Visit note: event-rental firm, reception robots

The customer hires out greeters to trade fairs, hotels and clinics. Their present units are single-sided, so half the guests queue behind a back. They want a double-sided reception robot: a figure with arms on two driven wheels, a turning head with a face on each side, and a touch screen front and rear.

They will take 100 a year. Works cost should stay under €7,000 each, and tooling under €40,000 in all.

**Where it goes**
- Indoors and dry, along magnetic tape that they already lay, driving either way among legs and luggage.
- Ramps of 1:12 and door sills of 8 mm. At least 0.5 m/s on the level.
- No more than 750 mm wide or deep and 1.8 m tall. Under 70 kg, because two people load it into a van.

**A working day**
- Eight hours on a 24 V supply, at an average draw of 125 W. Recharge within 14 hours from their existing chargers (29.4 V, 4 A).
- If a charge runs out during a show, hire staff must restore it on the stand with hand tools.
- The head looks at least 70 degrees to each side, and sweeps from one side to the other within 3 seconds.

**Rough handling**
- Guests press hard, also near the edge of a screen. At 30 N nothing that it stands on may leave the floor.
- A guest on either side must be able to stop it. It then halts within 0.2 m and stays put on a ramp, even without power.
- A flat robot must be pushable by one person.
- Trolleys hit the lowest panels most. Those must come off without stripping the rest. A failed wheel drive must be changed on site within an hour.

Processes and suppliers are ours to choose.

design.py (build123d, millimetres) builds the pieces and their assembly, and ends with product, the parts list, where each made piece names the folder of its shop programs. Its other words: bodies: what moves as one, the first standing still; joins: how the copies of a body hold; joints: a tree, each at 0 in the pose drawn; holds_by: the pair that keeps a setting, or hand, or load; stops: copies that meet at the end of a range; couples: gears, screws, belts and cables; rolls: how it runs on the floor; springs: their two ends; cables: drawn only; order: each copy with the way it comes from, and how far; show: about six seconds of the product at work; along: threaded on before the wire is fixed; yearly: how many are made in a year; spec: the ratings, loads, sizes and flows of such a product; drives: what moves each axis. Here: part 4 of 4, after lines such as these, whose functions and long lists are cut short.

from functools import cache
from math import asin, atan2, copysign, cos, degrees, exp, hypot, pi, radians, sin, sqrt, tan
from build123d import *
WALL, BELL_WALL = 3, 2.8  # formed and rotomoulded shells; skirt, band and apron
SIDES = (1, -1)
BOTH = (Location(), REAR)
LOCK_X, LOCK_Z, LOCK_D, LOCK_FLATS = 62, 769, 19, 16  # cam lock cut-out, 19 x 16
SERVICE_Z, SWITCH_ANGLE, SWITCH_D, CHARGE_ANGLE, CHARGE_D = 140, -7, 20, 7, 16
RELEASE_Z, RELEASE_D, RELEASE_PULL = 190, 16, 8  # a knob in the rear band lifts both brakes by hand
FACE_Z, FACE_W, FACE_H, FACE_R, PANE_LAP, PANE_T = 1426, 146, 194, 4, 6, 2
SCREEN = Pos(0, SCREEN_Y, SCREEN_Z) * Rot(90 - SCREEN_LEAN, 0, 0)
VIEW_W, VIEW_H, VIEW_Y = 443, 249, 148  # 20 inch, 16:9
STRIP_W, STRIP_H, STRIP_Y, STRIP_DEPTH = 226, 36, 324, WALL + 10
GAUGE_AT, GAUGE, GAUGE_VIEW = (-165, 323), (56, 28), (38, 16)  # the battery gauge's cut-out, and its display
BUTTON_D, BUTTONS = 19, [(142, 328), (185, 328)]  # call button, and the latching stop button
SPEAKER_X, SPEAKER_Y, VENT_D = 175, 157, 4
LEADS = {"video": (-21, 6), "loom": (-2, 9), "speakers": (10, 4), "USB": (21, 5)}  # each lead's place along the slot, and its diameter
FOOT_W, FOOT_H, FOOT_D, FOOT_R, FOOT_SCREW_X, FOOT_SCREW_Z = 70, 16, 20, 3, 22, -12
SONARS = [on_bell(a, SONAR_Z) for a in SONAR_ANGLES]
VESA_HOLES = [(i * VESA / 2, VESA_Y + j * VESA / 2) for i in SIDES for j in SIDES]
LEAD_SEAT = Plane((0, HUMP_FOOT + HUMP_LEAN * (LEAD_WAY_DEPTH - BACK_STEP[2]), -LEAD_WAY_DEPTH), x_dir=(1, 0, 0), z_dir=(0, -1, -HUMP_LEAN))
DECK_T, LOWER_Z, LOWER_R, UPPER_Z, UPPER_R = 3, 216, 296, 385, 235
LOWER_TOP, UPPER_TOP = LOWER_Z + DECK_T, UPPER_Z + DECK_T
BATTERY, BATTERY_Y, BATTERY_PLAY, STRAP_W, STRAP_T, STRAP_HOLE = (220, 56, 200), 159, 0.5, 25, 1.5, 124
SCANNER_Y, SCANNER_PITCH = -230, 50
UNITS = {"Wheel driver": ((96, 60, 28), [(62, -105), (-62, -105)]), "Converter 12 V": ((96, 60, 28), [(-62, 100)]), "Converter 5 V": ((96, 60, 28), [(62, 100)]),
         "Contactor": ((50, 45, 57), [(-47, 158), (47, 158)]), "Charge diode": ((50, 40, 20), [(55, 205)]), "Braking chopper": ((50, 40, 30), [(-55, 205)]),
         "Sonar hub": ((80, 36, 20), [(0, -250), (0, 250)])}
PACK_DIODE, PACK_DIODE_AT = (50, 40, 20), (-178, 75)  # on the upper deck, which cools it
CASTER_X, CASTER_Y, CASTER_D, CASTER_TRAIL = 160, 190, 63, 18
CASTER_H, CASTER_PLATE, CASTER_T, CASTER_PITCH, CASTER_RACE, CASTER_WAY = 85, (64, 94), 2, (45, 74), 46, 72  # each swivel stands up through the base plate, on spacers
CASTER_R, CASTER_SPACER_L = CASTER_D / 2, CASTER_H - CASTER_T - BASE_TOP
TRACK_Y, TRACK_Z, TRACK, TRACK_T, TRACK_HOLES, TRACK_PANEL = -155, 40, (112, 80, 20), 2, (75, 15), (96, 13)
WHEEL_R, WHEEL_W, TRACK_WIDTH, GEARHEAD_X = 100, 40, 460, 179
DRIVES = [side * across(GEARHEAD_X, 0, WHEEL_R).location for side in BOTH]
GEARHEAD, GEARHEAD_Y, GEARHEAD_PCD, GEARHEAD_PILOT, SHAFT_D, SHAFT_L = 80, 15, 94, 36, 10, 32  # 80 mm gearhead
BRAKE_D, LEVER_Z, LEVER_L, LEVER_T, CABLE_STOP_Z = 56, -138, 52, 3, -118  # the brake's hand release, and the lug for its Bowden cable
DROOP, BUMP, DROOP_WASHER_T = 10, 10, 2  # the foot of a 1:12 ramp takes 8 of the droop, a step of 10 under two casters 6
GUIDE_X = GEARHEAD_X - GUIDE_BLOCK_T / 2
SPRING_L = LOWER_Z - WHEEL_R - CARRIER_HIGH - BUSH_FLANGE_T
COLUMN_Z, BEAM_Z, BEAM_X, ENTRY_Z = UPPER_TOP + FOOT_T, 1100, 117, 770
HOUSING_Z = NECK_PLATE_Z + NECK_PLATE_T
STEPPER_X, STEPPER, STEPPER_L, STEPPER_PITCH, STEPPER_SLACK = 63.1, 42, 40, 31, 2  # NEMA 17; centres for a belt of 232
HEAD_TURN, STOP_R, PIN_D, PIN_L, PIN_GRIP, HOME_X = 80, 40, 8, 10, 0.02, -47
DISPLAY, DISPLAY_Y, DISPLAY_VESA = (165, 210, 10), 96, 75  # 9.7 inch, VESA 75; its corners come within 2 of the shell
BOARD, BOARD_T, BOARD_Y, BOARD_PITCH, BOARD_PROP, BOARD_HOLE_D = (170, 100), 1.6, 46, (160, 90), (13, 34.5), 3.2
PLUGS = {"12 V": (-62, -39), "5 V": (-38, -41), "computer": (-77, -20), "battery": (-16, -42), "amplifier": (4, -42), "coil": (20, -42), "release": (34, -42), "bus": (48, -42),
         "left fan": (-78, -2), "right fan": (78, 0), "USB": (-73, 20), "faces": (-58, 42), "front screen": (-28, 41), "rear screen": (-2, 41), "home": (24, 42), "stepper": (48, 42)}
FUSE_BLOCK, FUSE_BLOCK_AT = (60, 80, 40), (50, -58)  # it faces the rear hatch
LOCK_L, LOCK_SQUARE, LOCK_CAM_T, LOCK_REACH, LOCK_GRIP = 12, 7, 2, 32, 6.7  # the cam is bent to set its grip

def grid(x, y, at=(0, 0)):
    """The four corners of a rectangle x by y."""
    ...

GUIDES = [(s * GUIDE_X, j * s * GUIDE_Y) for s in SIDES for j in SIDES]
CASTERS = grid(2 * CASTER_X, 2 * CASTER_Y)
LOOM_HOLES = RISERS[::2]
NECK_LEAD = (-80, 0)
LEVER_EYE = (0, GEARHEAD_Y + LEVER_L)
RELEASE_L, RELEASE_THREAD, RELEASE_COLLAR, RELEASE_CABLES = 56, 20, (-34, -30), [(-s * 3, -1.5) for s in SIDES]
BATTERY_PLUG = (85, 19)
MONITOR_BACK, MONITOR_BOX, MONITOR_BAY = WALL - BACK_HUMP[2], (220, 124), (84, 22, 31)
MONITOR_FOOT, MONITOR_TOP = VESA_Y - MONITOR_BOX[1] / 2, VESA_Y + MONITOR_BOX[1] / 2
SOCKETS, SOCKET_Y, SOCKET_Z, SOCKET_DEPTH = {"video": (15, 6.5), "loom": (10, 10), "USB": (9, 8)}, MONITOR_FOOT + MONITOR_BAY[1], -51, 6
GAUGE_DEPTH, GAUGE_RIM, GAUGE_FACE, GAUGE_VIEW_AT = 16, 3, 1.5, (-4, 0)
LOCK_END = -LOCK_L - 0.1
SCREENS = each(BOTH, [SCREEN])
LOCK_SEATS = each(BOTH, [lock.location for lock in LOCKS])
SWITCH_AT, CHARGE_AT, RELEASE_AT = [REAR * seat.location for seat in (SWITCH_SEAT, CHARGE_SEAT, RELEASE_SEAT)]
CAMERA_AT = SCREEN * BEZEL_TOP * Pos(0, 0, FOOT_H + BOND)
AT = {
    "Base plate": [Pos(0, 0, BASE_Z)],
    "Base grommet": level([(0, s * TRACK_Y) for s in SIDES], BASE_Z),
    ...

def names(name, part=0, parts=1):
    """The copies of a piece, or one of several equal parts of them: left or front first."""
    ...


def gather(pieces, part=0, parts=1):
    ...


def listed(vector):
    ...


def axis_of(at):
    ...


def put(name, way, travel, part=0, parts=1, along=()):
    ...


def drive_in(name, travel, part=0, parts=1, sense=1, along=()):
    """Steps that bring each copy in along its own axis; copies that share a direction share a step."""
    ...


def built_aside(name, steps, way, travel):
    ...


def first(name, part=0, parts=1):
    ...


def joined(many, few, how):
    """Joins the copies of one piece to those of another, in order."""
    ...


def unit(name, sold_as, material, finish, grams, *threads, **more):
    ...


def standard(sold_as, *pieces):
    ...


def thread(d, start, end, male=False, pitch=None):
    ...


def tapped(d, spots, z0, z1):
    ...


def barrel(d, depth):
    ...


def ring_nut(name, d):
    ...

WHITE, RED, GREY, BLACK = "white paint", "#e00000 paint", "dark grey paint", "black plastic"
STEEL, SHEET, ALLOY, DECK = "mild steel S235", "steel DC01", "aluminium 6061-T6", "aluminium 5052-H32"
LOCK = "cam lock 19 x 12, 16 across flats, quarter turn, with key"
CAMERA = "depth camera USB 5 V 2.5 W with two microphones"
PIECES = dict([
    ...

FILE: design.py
    unit("Toothed belt", "toothed belt GT2 232 x 6", "rubber CR", "black rubber", 3),
    unit("Home sensor", "inductive sensor M8 x 30, 12 V", "brass C360", "nickel", 15, thread(8, (0, 0, 0), (0, 0, 30), True)),
    unit("Main switch", "round rocker switch 20 mm, 30 V 3 A", "PA6", BLACK, 10, barrel(SWITCH_D, 24)),
    unit("Charging socket", "charging socket GX16, 3 poles, 30 V 5 A", "zinc", "chrome", 15, barrel(CHARGE_D, 18)),
    unit("Stop button", "latching stop button 19 mm, normally closed, 24 V 3 A", "PC", "#e0105a plastic", 14, barrel(BUTTON_D, 24)),
    unit("Call button", "lit push button 19 mm, 5 V", "PC", "#e0105a plastic", 12, barrel(BUTTON_D, 24)),
    unit("Lock", LOCK, "zinc", "chrome", 16, barrel(LOCK_D, LOCK_L)),
    unit("Lock plug", LOCK, "zinc", "chrome", 9, *tapped(4, [(0, 0)], LOCK_END - LOCK_CAM_T + 0.2, LOCK_END + 5)),
    unit("Lock cam", "cranked lock cam 32, square hole 7", STEEL, "zinc steel", 9),
    ring_nut("Main switch nut", SWITCH_D), ring_nut("Charging socket nut", CHARGE_D), ring_nut("Stop button nut", BUTTON_D),
    ring_nut("Call button nut", BUTTON_D), ring_nut("Lock nut", LOCK_D), ring_nut("Brake release nut", RELEASE_D),
    unit("Monitor", "open-frame touch monitor 20 inch, 12 V 22 W, with USB hub", SHEET, "#101218 plastic", 2700, *tapped(4, VESA_HOLES, MONITOR_BACK, MONITOR_BACK + 9)),
    unit("Text strip", "LED text display 226 x 36, 5 V 3 W, RS-485", "PC", "#4a5054 plastic", 110),
    unit("Battery gauge", "snap-in battery gauge with lit LCD, 5 V 0.2 W, RS-485", "ABS", "white plastic", 20),
    unit("Cable entry", "slit rubber grommet for four leads in a 60 x 16 slot", "rubber EPDM", "black rubber", 6),
    unit("Speaker", "loudspeaker 40 mm, 8 ohm 3 W", STEEL, "black paint", 30),
    unit("Depth camera", CAMERA, "ABS", "white plastic", 170, *tapped(3, [(s * FOOT_SCREW_X, 0) for s in SIDES], 0, 8)),
    unit("Camera lens", CAMERA, "acrylic", BLACK, 0.5),
    unit("Face display", "display 9.7 inch with player board, 12 V 5 W", SHEET, "#101218 plastic", 330, *tapped(4, grid(DISPLAY_VESA, DISPLAY_VESA), 0, -6)),
    unit("Vent plug", "dome plug for a 25 mm hole", "PA6", "white plastic", 3),
    *standard("BEARING 6004", "Wheel bearing outer", "Wheel bearing inner"),
    *standard("BEARING 6005", "Neck bearing outer", "Neck bearing inner"),
    *standard("ROD M6x28", "Pillar stud"),
    *standard("CLINCH M4", "Strap nut", "Fan nut", "Face nut", "Fuse block nut", "Diode nut"),
    *standard("ORING 58x2.5", "Cap ring"),  # silicone, 50 Shore A
    *standard("ISO2338 8x10", "Stop pin"),
    *standard("ISO2338 5x10", "Neck dowel"),
    *standard("ISO2338 5x16", "Carrier dowel"),
    *standard("ISO4035 M8x1", "Home sensor nut"),
    *standard("ISO7040 M5", "Panel nut", "Screen nut"),
    *standard("ISO4026 M3x6", "Pulley screw"),
    *standard("ISO4026 M4x8", "Neck pulley screw"),
    *standard("ISO4026 M5x30", "Collar screw"),
    *standard("ISO4762 M3x25", "Camera screw"),
    *standard("ISO4762 M3x6", "Computer screw", "Board screw"),
    *standard("ISO4762 M3x8", "Stepper screw"),
    *standard("ISO4762 M4x10", "Head frame screw"),
    *standard("ISO4762 M4x6", "Unit screw"),
    *standard("ISO4762 M4x8", "Strap screw", "Housing screw", "Fuse block screw", "Diode screw"),
    *standard("ISO4762 M5x14", "Wheel screw"),
    *standard("ISO4762 M5x10", "Neck screw"),
    *standard("ISO4762 M5x20", "Gearmotor screw"),
    *standard("ISO4762 M5x25", "Carrier screw"),
    *standard("ISO4762 M5x55", "Panel bolt", "Screen bolt"),
    *standard("ISO4762 M6x20", "Foot screw"),
    *standard("ISO7380 M4x10", "Scanner screw", "Pad screw"),
    *standard("ISO7380 M4x12", "Monitor screw"),
    *standard("ISO7380 M4x25", "Fan screw"),
    *standard("ISO7380 M4x6", "Track bracket screw", "Cam screw", "Display screw"),
    *standard("ISO7380 M4x8", "Track sensor screw", "Torso screw"),
    *standard("ISO7380 M5x20", "Caster screw"),
    *standard("ISO7380 M6x12", "Buffer screw"),
    *standard("TAPPING 2.9x13", "Back screw"),
    *standard("TAPPING 3.5x32", "Ear screw"),
    *standard("TAPPING 4.2x19", "Band screw", "Skirt screw", "Waist screw"),
])

Z, DOWNWARD = Vector(0, 0, 1), Vector(0, 0, -1)
LEFT, FRONT = [Vector(s, 0, 0) for s in SIDES], [Vector(0, -s, 0) for s in SIDES]
HANDS, ENDS = ("left", "right"), ("front", "rear")
BANDS, BEZELS = [[f"{end.title()} {name}-1" for end in ENDS] for name in ("band", "bezel")]
CARRIED = ("Carrier", "Carrier screw", "Guide block", "Carrier dowel", "Upper bush", "Lower bush", "Wheel bearing outer", "Bearing circlip", "Gearmotor", "Gearmotor screw")
ROLLING = ("Gearmotor shaft", "Key", "Wheel bearing inner", "Hub", "Hub circlip", "Wheel rim", "Tyre", "Wheel screw")
TURNING = ("Neck shaft", "Neck bearing inner", "Top bearing inner", "Neck spacer", "Stop cam", "Neck pulley", "Neck pulley screw", "Neck bush", "Head frame", "Head frame screw", "Face bracket", "Face nut",
           "Face display", "Display screw", "Ear pad", "Pad screw", "Head half", "Face pane", "Face mask", "Face surround", "Headband", "Ear cup", "Ear screw")


def guide_steps(k):
    steps = [first("Guide block", k, 4), put("Upper bush", Z, 25, k, 4), put("Lower bush", DOWNWARD, 25, k, 4), put("Carrier dowel", LEFT[k // 2], 15, k, 4)]
    return built_aside(f"guide {k + 1}", steps, Z, 150)


def drive_steps(k):
    """The hub is pressed in while a sleeve backs the bearing from the motor's side. Drive and wheel go in from the side, as they are changed, under the fitted skirt."""
    out = LEFT[k]
    motor = [{"put": gather(["Gearmotor", "Gearmotor shaft", "Brake lever"], k, 2)}, put("Key", Z, 10, k, 2)]
    return [*built_aside(f"{HANDS[k]} drive", [
        first("Carrier", k, 2), put("Wheel bearing outer", out, 25, k, 2, ["Wheel bearing inner"]), put("Bearing circlip", out, 15, k, 2), put("Hub", out, 55, k, 2),
        put("Hub circlip", -out, 40, k, 2), *built_aside(f"{HANDS[k]} motor", motor, -out, 45), put("Gearmotor screw", out, 70, k, 2)], out, 330),
        put("Carrier screw", out, 70, k, 2), put("Wheel rim", out, 130, k, 2, ["Tyre"]), put("Wheel screw", out, 35, k, 2)]


def panel_fitting(name, part=0, parts=1, along=()):
    return [*drive_in(name, 60, part, parts, along=along), *drive_in(f"{name} nut", 60, part, parts)]


def skirt_steps(k):
    out = FRONT[k]
    hatch = [first("Apron", k, 2), put("Badge", out, 20, k, 2), *drive_in("Lock", 25, k, 2, along=["Lock plug"]), *drive_in("Lock nut", 20, k, 2)]
    return built_aside(f"{ENDS[k]} shell", [
        first("Skirt", k, 2), *[put(name, -out, 320, k, 2) for name in ("Skirt block", "Waist block", "Hatch stop", "Skirt tab")],
        *built_aside(f"{ENDS[k]} hatch", hatch, out, 200), put("Hatch hook", -out, 320, k, 2),
        *drive_in("Lock cam", 20, k, 2, -1), *drive_in("Cam washer", 10, k, 2), *drive_in("Cam screw", 15, k, 2)], out, 340)


def torso_steps(k):
    out = FRONT[k]
    return built_aside(f"{ENDS[k]} torso", [first("Torso", k, 2), put("Torso tab", -out, 40, k, 2), put("Waist belt", out, 200, k, 2)], out, 340)


def band_steps(k):
    fittings = [*panel_fitting("Main switch"), *panel_fitting("Charging socket"), *panel_fitting("Brake release", along=["Release knob"])] if k else []
    return built_aside(f"{ENDS[k]} band", [first(f"{ENDS[k].title()} band"), *drive_in("Sonar", 30, k, 2), *fittings, *[put(name, -FRONT[k], 320, k, 2) for name in ("Band block", "Band tab")]], FRONT[k], 340)


def face_steps(k):
    steps = [first("Face bracket", k, 2), *drive_in("Face nut", 10, k, 2), put("Face display", FRONT[k], 10, k, 2), *drive_in("Display screw", 90, k, 2)]
    return built_aside(f"{ENDS[k]} face", steps, FRONT[k], 40)


def screen_steps(k):
    """A screen is wired on the bench: its leads pass the slot in its back and are plugged into the monitor, the back is closed, and the grommet goes in round them."""
    face = axis_of(SCREENS[k])
    back = [first("Screen back", k, 2), put("Speaker", face, 30, k, 2)]
    top = axis_of(CAMERA_AT)
    camera = [put("Camera foot", top, 20), {"put": gather(["Depth camera", "Camera lens"]), "from": listed(top), "travel": 20}, *drive_in("Camera screw", 30)]
    return [*built_aside(f"{ENDS[k]} screen", [
        first(f"{ENDS[k].title()} bezel"), *([] if k else camera), put("Bezel block", -face, 25, k, 2), put("Text strip", -face, 25, k, 2),
        put("Battery gauge", face, 25, k, 2), *panel_fitting("Call button", k, 2), *panel_fitting("Stop button", k, 2), put("Monitor", -face, 25, k, 2),
        *built_aside(f"{ENDS[k]} screen back", back, -face, 70), put("Back screw", -face, 20, k, 2), *drive_in("Cable entry", 20, k, 2),
        put("Left screen bracket", -face, 20, k, 2), put("Right screen bracket", -face, 20, k, 2), put("Monitor screw", -face, 20, k, 2)], FRONT[k], 200),
        *drive_in("Screen bolt", 60, k, 2), *drive_in("Screen nut", 20, k, 2)]


# Machine screws that have no lock nut go in with medium threadlocker
ORDER = [
    first("Base plate"), put("Base grommet", Z, 15),
    put("Caster spacer", Z, 20), {"put": gather(["Caster", "Caster fork", "Caster wheel"]), "path": [listed(FRONT[0] * 16), listed(Z * 90)]}, *drive_in("Caster screw", 25),
    *[step for k in (0, 1) for step in built_aside(f"{ENDS[k]} track sensor", [first("Track bracket", k, 2), put("Track sensor", DOWNWARD, 10, k, 2),
                                                                               *drive_in("Track sensor screw", 35, k, 2)], DOWNWARD, 15)], *drive_in("Track bracket screw", 12),
    *[put(name, Z, 60) for name in UNITS], *drive_in("Unit screw", 60),
    put("Lower pillar", Z, 50), put("Guide rod", Z, 50), *drive_in("Base screw", 20), put("Droop washer", Z, 155),
    *[step for k in range(4) for step in guide_steps(k)], put("Spring", Z, 60),
    *built_aside("lower deck", [first("Lower deck"), *drive_in("Strap nut", 10, 0, 2), put("Lower grommet", Z, 15), put("Bump buffer", DOWNWARD, 10), *drive_in("Buffer screw", 20),
                                put("Laser scanner", Z, 10), *drive_in("Scanner screw", 15)], Z, 60),
    *drive_in("Guide screw", 20), *drive_in("Pillar stud", 25), put("Upper pillar", Z, 25),
    put("Battery stop", Z, 180), *drive_in("Strap screw", 170, 0, 2),
    *built_aside("upper deck", [first("Upper deck"), *drive_in("Fan nut", 10), *drive_in("Strap nut", 10, 1, 2), put("Fan", Z, 10), put("Fan guard", Z, 10), *drive_in("Fan screw", 30),
                                *drive_in("Diode nut", 10), put("Pack diode", Z, 10), *drive_in("Diode screw", 30)], Z, 30),
    # the column is one MIG weldment
    *built_aside("column", [first("Column foot"), put("Column", Z, 40), put("Gusset", Z, 700), put("Waist plate", Z, 200), put("Torso block", Z, 200),
                            *[put("Chest tube", FRONT[k], 120, k, 2) for k in (0, 1)], *drive_in("Tube sleeve", 50), put("Shoulder beam", Z, 20),
                            *drive_in("End plate", 20), put("Neck ledge", Z, 60), *drive_in("Shoulder boss", 20)], Z, 40),
    *drive_in("Foot screw", 50), *drive_in("Tube grommet", 15, 0, 2), put("Tube grommet", Z, 55, 2, 4), put("Tube grommet", Z, 15, 3, 4), put("Upper grommet", Z, 15), put("Neck dowel", Z, 60),
    *built_aside("computer", [first("Computer panel"), put("Computer standoff", FRONT[0], 15), put("Computer", FRONT[0], 15), *drive_in("Computer screw", 35)], FRONT[0], 300),
    *built_aside("control", [first("Control panel"), put("Board standoff", FRONT[1], 15), *drive_in("Fuse block nut", 10), put("Main board", FRONT[1], 15), put("Amplifier", FRONT[1], 15),
                             *drive_in("Board screw", 25), put("Fuse block", FRONT[1], 25), *drive_in("Fuse block screw", 50)], FRONT[1], 300),
    *drive_in("Panel bolt", 60), *drive_in("Panel nut", 30),
    # the packs go in by the way that they are changed through the hatches
    *[{"put": names("Battery", k, 2), "path": [listed(Z * 172), listed(FRONT[k] * 200)]} for k in (0, 1)],
    *[step for k in (0, 1) for step in built_aside(f"{ENDS[k]} strap", [first("Battery strap", k, 2), put("Strap pad", DOWNWARD, 50, k, 2)], Z, 50)], *drive_in("Strap screw", 60, 1, 2),
    *built_aside("neck", [
        first("Neck plate"), put("Stop pin", DOWNWARD, 40), put("Neck grommet", Z, 15),
        # a sleeve backs the top bearing from below while the shaft is pressed in; the lower one is then pressed by both its rings
        *built_aside("neck bearing", [first("Neck housing"), *drive_in("Top bearing outer", 20, along=["Top bearing inner"]), put("Neck shaft", Z, 130),
                                      *drive_in("Neck bearing outer", 45, along=["Neck bearing inner"])], Z, 40),
        *drive_in("Housing screw", 170), *[put(name, DOWNWARD, 35) for name in ("Neck spacer", "Stop cam", "Neck pulley")], *drive_in("Neck pulley screw", 12),
        put("Neck bush", DOWNWARD, 20, 1, 2),
        *built_aside("stepper", [{"put": gather(["Stepper", "Stepper rotor"])}, put("Stepper pulley", DOWNWARD, 25), *drive_in("Pulley screw", 20)], Z, 160),
        *drive_in("Stepper screw", 35),
        {"put": names("Toothed belt"), "in_place": "wound"},  # endless: laid round the pulleys from below, then tensioned by sliding the stepper
        put("Home sensor", Z, 160), put("Home sensor nut", Z, 160)], Z, 90),
    *drive_in("Neck screw", 60),
    *skirt_steps(0), *skirt_steps(1), *drive_in("Skirt screw", 220), *drive_in("Waist screw", 60),
    *drive_steps(0), *drive_steps(1), *band_steps(0), *band_steps(1), *drive_in("Band screw", 70),
    *torso_steps(0), *torso_steps(1), *drive_in("Torso screw", 20), put("Collar", Z, 90), *drive_in("Collar screw", 40),
    put("Head frame", Z, 15), *drive_in("Head frame screw", 180), put("Neck bush", Z, 180, 0, 2), *face_steps(0), *face_steps(1),
    *[put("Ear pad", LEFT[k], 20, k, 2) for k in (0, 1)], *drive_in("Pad screw", 30),
    *[step for k in (0, 1) for step in built_aside(f"{ENDS[k]} head half", [first("Head half", k, 2), *[put(name, -FRONT[k], 140, k, 2) for name in ("Face pane", "Face mask")],
                                                                        put("Face surround", FRONT[k], 40, k, 2)], FRONT[k], 130)],
    put("Headband", Z, 120), *[put("Ear cup", LEFT[k], 50, k, 2) for k in (0, 1)], *drive_in("Ear screw", 55),
    *screen_steps(0), *screen_steps(1),
    *drive_in("Arm stay", 30), *[step for k in (0, 1) for step in built_aside(f"{HANDS[k]} arms", [first("Arms", k, 2), put("Arm limiter", -LEFT[k], 80, k, 2)], LEFT[k], 250)],
    *drive_in("Arm screw", 100), *drive_in("Vent plug", 15),
    *[step for k in (0, 1) for step in built_aside(f"{HANDS[k]} cap", [first("Shoulder cap", k, 2), put("Cap ring", -LEFT[k], 15, k, 2)], LEFT[k], 15)],
]


def cable(d, colour, *points):
    """A cable through points on the frame, or (body, point) on another body."""
    stops = [(p[0], Vector(p[1])) if isinstance(p, tuple) and isinstance(p[0], str) else ("frame", Vector(p)) for p in points]
    ways = [stops[min(k + 1, len(stops) - 1)][1] - stops[max(k - 1, 0)][1] for k in range(len(stops))]
    return {"d": d, "finish": f"{colour} rubber", "through": [[body, listed(point), listed(way.normalized())] for (body, point), way in zip(stops, ways)]}


def on(at, *points):
    return [(at * Pos(Vector(point))).position for point in points]


def riser(side, dx, dy):
    """Up through the rear grommets of lower deck and column foot, on the left (0) or the right (1)."""
    x, y = LOOM_HOLES[side]
    return [(x + dx, y + dy, z) for z in (LOWER_Z - 20, LOWER_TOP + 30, UPPER_Z - 30, UPPER_TOP + 25)]


def plug(name, dx=0):
    """The way into a plug on the main board."""
    x, y = PLUGS[name]
    return on(AT["Main board"][0], (x + dx, y, 45), (x + dx, y, BOARD_T))


def fused(column, row):
    """The way into a terminal in the foot of the fuse block."""
    return on(AT["Fuse block"][0], *[(-FUSE_BLOCK[0] / 2 - out, 18 * column - 27, 17 + 15 * row) for out in (30, 0)])


def behind_entry(name):
    """Where a lead has passed the grommet, in the screen's frame; the loom and the speakers' lead branch there."""
    return LEAD_SEAT.from_local_coords((LEADS[name][0], 0, -WALL - 4))


def into_monitor(name):
    return [(LEADS[name][0], SOCKET_Y + ahead, SOCKET_Z) for ahead in (-22, SOCKET_DEPTH)]


def to_screen(k, name, x, dz=0, inside=()):
    """Up through the waist plate, out under the chest tube, round a slack loop and up through the grommet."""
    slot = LEADS[name][0]
    way = on(BOTH[k], (x, -66, 850), (x, -66 - dz, 915), (x, -88, 960 - dz), (x, -125, 967 - dz), ((x + slot) / 2, -152, 942 - dz), (slot, -162, 904), (slot, -189, 884))
    return way + on(AT["Cable entry"][k], *[(slot, 0, out) for out in (26, 10, 0)]) + on(SCREENS[k], behind_entry(name), *inside)


def harness(s, dz, lead="loom"):
    """Inside a screen: a branch of a lead, round one side of the monitor."""
    return [behind_entry(lead), (s * 16, 80, dz - 40), (s * 44, 80, dz - 29), (s * 85, 78, dz - 26), (s * 122, 92, dz - 26), (s * (130 + dz), 125, dz - 26)]


def bowden(k):
    """From the brake's lever through the lug on its motor, in an easy bow to the knob in the rear band."""
    s = SIDES[k]
    eye, lug, out = on(DRIVES[k], *[(*LEVER_EYE, z) for z in (LEVER_Z + LEVER_T / 2, CABLE_STOP_Z, CABLE_STOP_Z + 12)])
    *sheath, nipple = on(RELEASE_AT, *[(*RELEASE_CABLES[k], z) for z in (-RELEASE_L - 16, -RELEASE_L - 4, 4 - RELEASE_L, RELEASE_COLLAR[0])])
    return cable(4, "black", (f"{HANDS[k]} brake lever", eye), (f"{HANDS[k]} carrier", lug), (f"{HANDS[k]} carrier", out), (s * 103, 18, 166), (s * 114, 66, 162), (s * 108, 140, 160),
                 (s * 78, 186, 162), (s * 30, 204, 170), *sheath, ("release knob", nipple))


# Rails
#   24 V        two packs (21 to 29.4 V), each by its plug and 4 mm2 to a 30 A fuse and on to its own half of the pack diode: the fuller pack feeds, and no current passes
#               from one to the other, so either may be changed at any charge. The main switch (1 A fuse) works only the coil of the 70 A main relay, which follows the diode.
#               Behind the relay: 15 A and 1.5 mm2 to each wheel driver (10 A peak), through both contactors; 15 A and 1.5 mm2 to the 12 V converter and the braking
#               chopper, which takes what the motors give back (31 W down a ramp); 3 A and 0.75 mm2 to the 5 V converter. 26 A at most in all.
#   12 V 15 A   converter to the main board: 5 A fuses for the computer, for both monitors, and for faces, amplifier, fans, sensors, contactors and its stepper driver
#   5 V 10 A    converter to the main board: a 3 A fuse for the text strips, the gauges and the lamps of the call buttons
#   charge      socket, 29.4 V 4 A, to each pack through its own half of the charge diode, which keeps the pins dead, and a 5 A fuse. The adapter lead's plug links the third
#               pole to minus, which holds the contactors' transistor off, so the robot can't drive while it is plugged in. The board reads each pack through a 1 A fuse.
# Each wheel motor's phases, Hall sensors and encoder share one cable to its driver. Drivers, sonar hubs, track sensors, faces, text strips and gauges hang on the main
# board's RS-485 bus; the board and both scanners on the computer's USB.
# Stop circuit: both stop buttons and the brake release's switch lie in series with the two contactors' coils, which the board switches, and with the drivers' torque-
# off inputs. The contactors lie in series, with a pole each for either driver's supply and for either brake's lead from its driver (a varistor lies across each
# brake). A stop so opens the brake coils themselves, whatever a rolling motor feeds back; it cuts the stepper driver's supply too, and leaves the computer on. The
# mirror contacts come back to the board in series, and it won't switch on again unless both contactors have dropped.
# Each screen has four leads, which are plugged in behind the hatches: video and USB (touch and camera) from the computer, the speaker pair from the amplifier, and a loom of
# ten poles from the main board (12 V, 5 V, two returns, the bus, the call button's contact and lamp, the stop button). Stepper and home sensor have a cable each to the
# main board; the faces' loom twists in the hollow neck shaft, and has a plug under it.
# Each cable holds its return, and the returns meet on a bar in the fuse block
# Looms are sleeved in braid and tied to pillars, decks and column; ties and the plugs on the leads are left out
CABLES = [
    # packs, switch and charger to the fuse block
    *[cable(9, "red", *on(at, *[(*BATTERY_PLUG, BATTERY[2] + up) for up in (-8, 18)]), *way, *fused(column, 1)) for at, way, column in zip(
        AT["Battery"], ([(62, -100, 470), (-40, -72, 466), (-112, -20, 452), (-108, 40, 450)], [(-74, 105, 462), (-62, 72, 458)]), (3, 2))],
    cable(4, "red", *on(SWITCH_AT, (0, 0, -24), (0, 0, -50)), (5, 205, 150), (-12, 176, 176), (-40, 110, 184), *riser(1, 16, 10), *fused(0, 1)),
    cable(5, "red", *on(CHARGE_AT, (0, 0, -18), (0, 0, -45)), (5, 238, 128), (42, 216, 112), (45, 212, 89)),
    cable(6, "red", (65, 205, 89), (62, 204, 118), (22, 190, 130), (-6, 130, 136), (-42, 84, 172), *riser(1, 17, -2), *fused(0, 0)),
    # each pack's fuse to the pack diode, and that to the main relay
    *[cable(7, "red", *on(AT["Fuse block"][0], *[(16 * j, -FUSE_BLOCK[1] / 2 - out, 22) for out in (0, 25)]), (-166 + 5 * j, 64 - 10 * j, 500 + 12 * j),
            *[(PACK_DIODE_AT[0] - 4, PACK_DIODE_AT[1] - 14 * j, UPPER_TOP + PACK_DIODE[2] + up) for up in (35, 0)]) for j in (-1, 0, 1)],
    # fuse block to converters, chopper, contactors and drivers
    cable(7, "red", (-62, 118, 97), (-63, 114, 130), *riser(1, 2, 15), *fused(1, 1)),
    cable(5, "red", (-100, 120, 97), (-99, 124, 122), (-92, 162, 140), (-74, 202, 124), (-70, 208, 99)),
    cable(5, "red", (62, 118, 97), (58, 112, 128), (0, 82, 150), (-55, 56, 168), *riser(1, 8, -13), *fused(1, 0)),
    *[cable(7, "red", (-64 + 10 * k, 172, 126), (-66 + 10 * k, 166, 156), (-88 + 11 * k, 122, 178), *riser(1, -14 + 9 * k, -4 * k), *fused(3 - k, 0)) for k in (0, 1)],
    cable(9, "orange", (-29, 162, 126), (-25, 162, 141), (0, 162, 155), (25, 162, 141), (29, 162, 126)),
    *[cable(7, "orange", (52 + 7 * s, 174, 126), (50 + 7 * s, 167, 162), (14 + 12 * s, 114, 192), (s * 12, 40, 194), (s * 12, -45, 186), (s * 30, -98, 135), (s * 34, -105, 97)) for s in SIDES],
    *[cable(8, "black", (s * 90, -110, 97), (s * 90, -108, 145), (s * 93, -80, 188), (s * 98, -40, 197), (f"{HANDS[k]} carrier", (s * 100, -16, 177)), (f"{HANDS[k]} carrier", (s * 100, -14, 151)))
      for k, s in enumerate(SIDES)],
    # each driver's brake output and torque-off input to the first contactor, the second contactor to each brake, and the hand release
    *[cable(4, "grey", (s * 44, -96, 97), (s * 42, -90, 135), (s * 24, -42, 174), (s * 22, 40, 180), (16 * s - 14, 100, 172), (6 * s - 40, 140, 148), (6 * s - 42, 144, 120)) for s in SIDES],
    *[cable(4, "black", (38 + 4 * s, 144, 120), (36 + 4 * s, 138, 146), (8 + 24 * s, 96, 160), (f"{HANDS[k]} carrier", (s * 33, 44, 142)), (f"{HANDS[k]} carrier", (s * 33, 24, 129)))
      for k, s in enumerate(SIDES)],
    bowden(0), bowden(1),
    # base to the main board
    cable(7, "yellow", (-85, 110, 97), (-80, 112, 130), (0, 105, 142), (70, 76, 165), *riser(0, 0, 12), (72, 88, 490), *plug("12 V")),
    cable(5, "blue", (85, 110, 97), (85, 106, 130), *riser(0, 12, 6), (62, 92, 490), (42, 92, 570), *plug("5 V")),
    cable(5, "grey", (64, 154, 126), (65, 148, 152), (62, 105, 176), *riser(0, -14, 8), (20, 92, 500), (-16, 88, 575), *plug("coil")),
    cable(3, "grey", *on(RELEASE_AT, *[(0, 4, -RELEASE_L - back) for back in (0, 20)]), (44, 170, 196), (90, 100, 184), (90, 58, 176), *riser(0, 8, -10), (16, 106, 486), (-28, 100, 566), *plug("release")),
    cable(3, "grey", *on(CHARGE_AT, (0, 5, -18), (0, 5, -45)), (-16, 216, 176), (4, 160, 172), (44, 100, 176), *riser(0, -16, -2), (32, 98, 490), (20, 90, 575), *plug("battery", -3)),
    cable(3, "grey", *on(AT["Fuse block"][0], *[(FUSE_BLOCK[0] / 2 + out, -25, 30) for out in (0, 12)]), (-5, 78, 590), *plug("battery", 3)),
    cable(5, "grey", (20, 240, 83), (24, 234, 120), (78, 170, 146), (84, 92, 160), *riser(0, -6, -8), (8, 100, 490), (-40, 94, 570), *plug("bus")),
    # the bus in the base, and the sonars
    cable(4, "grey", (-74, -98, 97), (-70, -95, 125), (-12, -60, 168), (0, 0, 176), (0, 60, 170), (4, 165, 118), (0, 226, 110), (0, 240, 83)),
    cable(4, "grey", (-50, -112, 97), (-48, -114, 116), (0, -122, 135), (52, -114, 116), (54, -112, 97)),
    cable(4, "grey", (72, -118, 97), (72, -122, 118), (50, -190, 125), (25, -236, 108), (25, -240, 89)),
    cable(4, "grey", (0, TRACK_Y, TRACK_Z), (0, TRACK_Y, 85), (0, -195, 115), (0, -236, 108), (0, -240, 89)),
    cable(4, "grey", (0, -TRACK_Y, TRACK_Z), (0, -TRACK_Y, 84), (-4, 180, 106), (-16, 236, 106), (-16, 240, 83)),
    *[cable(3, "black", *on(half * seat.location, (0, 0, -22), (0, 0, -34)), *on(half, (k * 22 - 44, -264, 112), (k * 12 - 24, -252, 104), (k * 12 - 24, -250, 89)))
      for half in BOTH for k, seat in enumerate(SONARS)],
    # scanners, fans, computer and amplifier
    *[cable(4, "black", (33, s * SCANNER_Y, 232), (70, s * SCANNER_Y, 236), (126, -s * 200, 262), (128, -s * 138, 290), (96, -s * 72, 325), (88, -s * 50, UPPER_Z - 20), (88, -s * 50, UPPER_TOP + 25), *way)
      for s, way in zip(SIDES, ([(55, -74, 480), (14, -70, 512), (10, -44, 518)], [(112, 15, 450), (105, -50, 470), (40, -84, 498), (2, -70, 516), (0, -44, 518)]))],
    *[cable(3, "black", (s * 160, 12, 398), (s * 146, 15, 404), (s * 135, 32, 440), (s * 120, 80, 560), *plug(f"{HANDS[k]} fan")) for k, s in enumerate(SIDES)],
    cable(6, "yellow", *plug("computer")[::-1], (112, 58, 600), (122, 0, 565), (100, -62, 535), (24, -70, 520), (18, -44, 518)),
    cable(4, "black", *on(AT["Main board"][0], *[(-BOARD[0] / 2 - out, PLUGS["USB"][1], 7) for out in (-1, 22)]), (120, 0, 662), (100, -66, 672), (62, -74, 669), (60, -52, 668)),
    cable(4, "yellow", *plug("amplifier")[::-1], (10, 76, 565), *on(AT["Amplifier"][0], (32, -6, 32), (32, -6, 12))),
    cable(4, "black", *on(AT["Amplifier"][0], (32, 6, 12), (32, 6, 40)), (80, 78, 575), (128, 20, 620), (108, -62, 652), (52, -78, 664), (48, -52, 668)),
    # to the screens
    *[cable(LEADS["loom"][1], "yellow", *plug(f"{ENDS[k]} screen")[::-1], *way, *to_screen(k, "loom", 0)) for k, way in enumerate(([(40, 80, 725), (56, 20, 765), (30, -45, 805)], [(2, 84, 730)]))],
    *[cable(LEADS["speakers"][1], "black", *on(AT["Amplifier"][0], (-32, 6 * s, 12), (-32, 6 * s, 45)), (88 + 6 * k, 92, 600), *way, *to_screen(k, "speakers", 8, 4))
      for k, (s, way) in enumerate(zip(SIDES, ([(80, 70, 720), (66, 0, 770), (32, -58, 810)], [(72, 92, 715), (22, 80, 795)])))],
    *[cable(LEADS[name][1], "black", (x, -52, 670), (x, -80, 678), *way, *to_screen(k, name, LEADS[name][0] * 2 / 3, inside=into_monitor(name))) for k, name, x, way in (
        (0, "video", -14, [(-14, -88, 740)]), (0, "USB", 14, [(14, -88, 740)]), (1, "video", 32, [(44, -74, 725), (46, 0, 800)]), (1, "USB", -32, [(-44, -74, 725), (-46, 0, 800)]))],
    # to the neck and the head
    cable(7, "black", *plug("faces")[::-1], (68, 58, 722), (48, 8, 752), (19, 0, ENTRY_Z), (4, 0, 800), (4, 0, 900), (4, 0, 1030), (3, 0, 1080), (2, 0, 1120), (0, 0, 1145),
          ("head", (0, 0, 1300)), ("head", (0, 0, 1330)), ("head", (0, -30, 1400)), ("head", (0, -65, FACE_Z)), ("head", (0, -DISPLAY_Y, FACE_Z))),
    cable(4, "black", *[("head", (20, y, FACE_Z - drop)) for y, drop in ((-DISPLAY_Y, 0), (-60, 0), (0, 20), (60, 0), (DISPLAY_Y, 0))]),
    *[cable(d, "grey", *plug(name)[::-1], *way) for d, name, way in (
        (5, "stepper", [(-45, 82, 740), (-5, 44, 835), (58, 18, 870), (64, 14, 920), (62, 44, 1040), (76, 62, 1150), (84, 52, 1180), (75, 34, 1188), (72, STEPPER / 2, 1188)]),
        (4, "home", [(-34, 80, 735), (-62, 14, 850), (-66, 0, 900), (-75, 32, 1050), (-80, 30, 1120), (*NECK_LEAD, 1150), (*NECK_LEAD, 1185), (-64, 0, 1208), (HOME_X, 0, 1202), (HOME_X, 0, 1190)]))],
    # inside each screen: the branches to the monitor's supply, speakers, text strip, gauge and both buttons
    *[cable(5, "black", *on(at, behind_entry("loom"), *into_monitor("loom"))) for at in SCREENS],
    *[cable(3, "black", *on(at, *way)) for at in SCREENS for way in (
        *[[*harness(s, 0, "speakers"), (s * 142, SPEAKER_Y - 4, -26), (s * (SPEAKER_X - 11), SPEAKER_Y, -26)] for s in SIDES],
        [*harness(-1, 3), (-126, 230, -25), (-92, 290, -27), (-90, STRIP_Y - 12, -27), (-90, STRIP_Y, -STRIP_DEPTH)],
        [(-110, STRIP_Y, -STRIP_DEPTH), (-118, STRIP_Y, -26), (GAUGE_AT[0] + 10, GAUGE_AT[1], -26), (*GAUGE_AT, -GAUGE_DEPTH)],
        *[[*harness(1, dz), (132 + dz, 230, -26), *[(x, y + dy, z) for dy, z in ((-30, -30), (-8, -34), (0, -24))]] for dz, (x, y) in zip((-3, 3), BUTTONS)])],
    cable(4, "black", *on(SCREEN, (0, MONITOR_TOP, -28), (0, 300, -28), (0, 334, -23), (0, 349, -15.5), (0, 362, FOOT_SCREW_Z)), CAMERA_AT.position),
]

product = {
    "name": "Double-sided reception robot",
    "yearly": 100,
    "pieces": PIECES,
    "bodies": {
        "frame": ["Base plate-1"],
        **{f"{HANDS[k]} carrier": gather(CARRIED, k, 2) for k in (0, 1)},
        **{f"{HANDS[k]} wheel": gather(ROLLING, k, 2) for k in (0, 1)},
        **{f"{HANDS[k]} brake lever": names("Brake lever", k, 2) for k in (0, 1)},
        "release knob": names("Release knob"),
        **{f"caster {k + 1}": names("Caster fork", k, 4) for k in range(4)},
        **{f"caster wheel {k + 1}": names("Caster wheel", k, 4) for k in range(4)},
        "head": gather(TURNING),
        "neck rotor": gather(["Stepper rotor", "Stepper pulley", "Pulley screw"]),
        **{f"lock {k + 1}": gather(["Lock plug", "Lock cam", "Cam washer", "Cam screw"], k, 4) for k in range(4)},
    },

    "joins": [
        *[join for name in ("Upper bush", "Lower bush", "Carrier dowel") for join in joined(name, "Guide block", "press")],
        *joined("Wheel bearing outer", "Carrier", "press"), *joined("Bearing circlip", "Carrier", "snap"),
        *joined("Wheel bearing inner", "Hub", "press"), *joined("Hub circlip", "Hub", "snap"), *joined("Key", "Gearmotor shaft", "press"),
        *joined("Neck bearing outer", "Neck housing", "press"), *joined("Neck bearing inner", "Neck shaft", "press"), *joined("Stop pin", "Neck plate", "press"),
        *joined("Top bearing outer", "Neck housing", "press"), *joined("Top bearing inner", "Neck shaft", "press"), *joined("Neck dowel", "Neck ledge", "press"),
        *joined("Neck bush", "Neck shaft", "press"), *joined("Arm limiter", "Arms", "press"),
        # self-clinching: the sheet flows into a groove in each shank
        *joined("Strap nut", ["Lower deck-1", "Upper deck-1"], "press"), *joined("Fuse block nut", "Control panel", "press"),
        *joined("Fan nut", "Upper deck", "press"), *joined("Diode nut", "Upper deck", "press"), *joined("Face nut", "Face bracket", "press"),
        *joined("Computer standoff", "Computer panel", "press"), *joined("Board standoff", "Control panel", "press"),
        # MIG fillet welds
        *joined("Column", "Column foot", "weld"), *joined("Gusset", "Column foot", "weld"),
        *joined("Tube sleeve", [*names("Chest tube"), "Column-1"], "weld"),
        *[join for name in ("Gusset", "Waist plate", "Chest tube", "Shoulder beam") for join in joined(name, "Column", "weld")],
        *joined("End plate", "Shoulder beam", "weld"), *joined("Shoulder boss", "End plate", "weld"), *joined("Neck ledge", "End plate", "weld"),
        *joined("Torso block", "Waist plate", "weld"),
        # acrylic adhesive; blocks are bonded while screwed to a dummy frame, which sets their holes
        *joined("Band block", BANDS, "glue"), *joined("Band tab", BANDS, "glue"),
        *[join for name in ("Skirt block", "Waist block", "Hatch stop", "Skirt tab") for join in joined(name, "Skirt", "glue")],
        *joined("Hatch hook", "Apron", "glue"), *joined("Badge", "Apron", "glue"), *joined("Waist belt", "Torso", "glue"), *joined("Torso tab", "Torso", "glue"), *joined("Face mask", "Face pane", "glue"),
        *joined("Bezel block", BEZELS, "glue"), *joined("Face pane", "Head half", "glue"), *joined("Face surround", "Head half", "glue"), ["Headband-1", "Head half-1", "glue"],
        # double-sided tape, which peels off for a change
        *joined("Text strip", BEZELS, "glue"), *joined("Speaker", "Screen back", "glue"), *joined("Strap pad", "Battery strap", "glue"),
        # the O-ring's squeeze holds each cap
        *joined("Cap ring", "Shoulder cap", "press"), *joined("Cap ring", "Arms", "press"),
        *joined("Sonar", BANDS, "snap"), *joined("Battery gauge", BEZELS, "snap"), *joined("Vent plug", "Arms", "snap"),
    ],
    "joints": [
        # on a level floor the sprung wheels ride at 0; they follow a dip down to their stops
        *[{"name": f"{HANDS[k]} suspension", "type": "slide", "on": "frame", "moves": f"{HANDS[k]} carrier", "at": [s * GUIDE_X, 0, WHEEL_R], "axis": [0, 0, 1], "range": [-DROOP, BUMP]}
          for k, s in enumerate(SIDES)],
        *[{"name": f"{HANDS[k]} wheel", "type": "hinge", "on": f"{HANDS[k]} carrier", "moves": f"{HANDS[k]} wheel", "at": [s * TRACK_WIDTH / 2, 0, WHEEL_R], "axis": [1, 0, 0]}
          for k, s in enumerate(SIDES)],
        *[{"name": f"caster swivel {k + 1}", "type": "hinge", "on": "frame", "moves": f"caster {k + 1}", "at": [x, y, CASTER_H - 5], "axis": [0, 0, 1]} for k, (x, y) in enumerate(CASTERS)],
        *[{"name": f"caster wheel {k + 1}", "type": "hinge", "on": f"caster {k + 1}", "moves": f"caster wheel {k + 1}", "at": [x, y + CASTER_TRAIL, CASTER_R], "axis": [1, 0, 0]}
          for k, (x, y) in enumerate(CASTERS)],
        # pulled and twisted, the knob locks with both brakes lifted, and the robot can be pushed without power; the brakes' springs bring the levers back
        {"name": "brake release", "type": "slide", "on": "frame", "moves": "release knob", "at": listed(RELEASE_AT.position), "axis": listed(axis_of(RELEASE_AT)), "range": [0, RELEASE_PULL],
         "holds_by": ["Release knob-1", "Brake release-1"]},
        *[{"name": f"{HANDS[k]} brake lever", "type": "hinge", "on": f"{HANDS[k]} carrier", "moves": f"{HANDS[k]} brake lever", "at": listed(on(DRIVES[k], (0, GEARHEAD_Y, LEVER_Z))[0]),
           "axis": [0, s, 0], "range": [0, degrees(RELEASE_PULL / LEVER_L)], "holds_by": [f"Brake lever-{k + 1}", f"Gearmotor-{k + 1}"]} for k, s in enumerate(SIDES)],
        {"name": "head turn", "type": "hinge", "on": "frame", "moves": "head", "at": [0, 0, HOUSING_Z], "axis": [0, 0, 1], "range": [-HEAD_TURN, HEAD_TURN]},
        {"name": "neck rotor", "type": "hinge", "on": "frame", "moves": "neck rotor", "at": [STEPPER_X, 0, HOUSING_Z], "axis": [0, 0, 1]},
        # a key turns each cam from behind its keeper toward the middle of the hatch; the stops and wafers are inside the lock
        # unlocked, a hatch tips out at its top and lifts off its two hooks; it is listed as a part of the frame
        *[{"name": f"lock {k + 1}", "type": "hinge", "on": "frame", "moves": f"lock {k + 1}", "at": listed(at.position), "axis": listed(axis_of(at) * SIDES[k % 2]), "range": [0, 90],
           "holds_by": [f"Lock plug-{k + 1}", f"Lock-{k + 1}"]} for k, at in enumerate(LOCK_SEATS)],
    ],
    "stops": [{"joint": f"{HANDS[k]} suspension", "at": at, "between": pair} for k in (0, 1)
              for at, pair in ((-DROOP, [f"Lower bush-{2 * k + 1}", f"Droop washer-{2 * k + 1}"]), (BUMP, [f"Carrier-{k + 1}", f"Bump buffer-{k + 1}"]))],
    "couples": [{"follows": "neck rotor", "drive": "head turn", "between": ["Stepper pulley-1", "Neck pulley-1"], "belt": "Toothed belt-1"},
                *[{"follows": f"{HANDS[k]} brake lever", "drive": "brake release", "ratio": degrees(1 / LEVER_L), "cable": True} for k in (0, 1)]],
    "springs": [{"copy": f"Spring-{k + 1}", "from": [f"{HANDS[k // 2]} carrier", [x, y, LOWER_Z - SPRING_L]], "to": ["frame", [x, y, LOWER_Z]]} for k, (x, y) in enumerate(GUIDES)],
    # Wheels: 0.191 Nm x 50 less gear losses, at 60 rpm. Neck: 0.3 Nm running and 0.45 Nm holding, x 4.
    # The brakes give 0.08 Nm x 50 at each wheel, 80 N in all: they hold the 49 N of a 1:12 ramp, and stop the robot in 0.15 m on the level. It takes ramps at half speed.
    # With the centre of mass 0.51 m up, a stop gives 41 Nm, where two casters lift at 57 Nm; the drivers' own ramps keep to 0.8 m/s2, 25 Nm.
    "drives": [*[{"joint": f"{HANDS[k]} wheel", "by": gather(["Gearmotor", "Gearmotor shaft"], k, 2), "rated": 8, "peak": 12, "speed": 360, "brake": True} for k in (0, 1)],
               {"joint": "head turn", "by": ["Stepper-1", "Stepper rotor-1"], "rated": 1.2, "peak": 1.8, "speed": 60, "brake": False}],
    "rolls": {"along": [0, -1, 0], "wheels": [*[[f"{HANDS[k]} wheel", f"Tyre-{k + 1}"] for k in (0, 1)], *[[f"caster wheel {k}", f"Caster wheel-{k}"] for k in (1, 2, 3, 4)]]},
    "cables": CABLES,
    "order": ORDER,
    "show": [{"move": {"roll": 630}, "seconds": 1.6}, {"move": {"head turn": 60}, "seconds": 1}, {"move": {"head turn": -60}, "seconds": 2},
             {"move": {"head turn": 0}, "light": True, "seconds": 1}, {"move": {"roll": 0}, "seconds": 1.6}],
    "spec": {
        "grams": 53000,
        "size": [656, 642, 1608], "volts": 24, "watts": 125, "run_hours": 8,  # the mean load, from 1,036 Wh
        "loads": [{"on": "Monitor-1", "newtons": 30, "way": listed(-axis_of(SCREEN)), "at": listed(on(SCREEN, (200, VIEW_Y, -WALL))[0])}],
    },
}
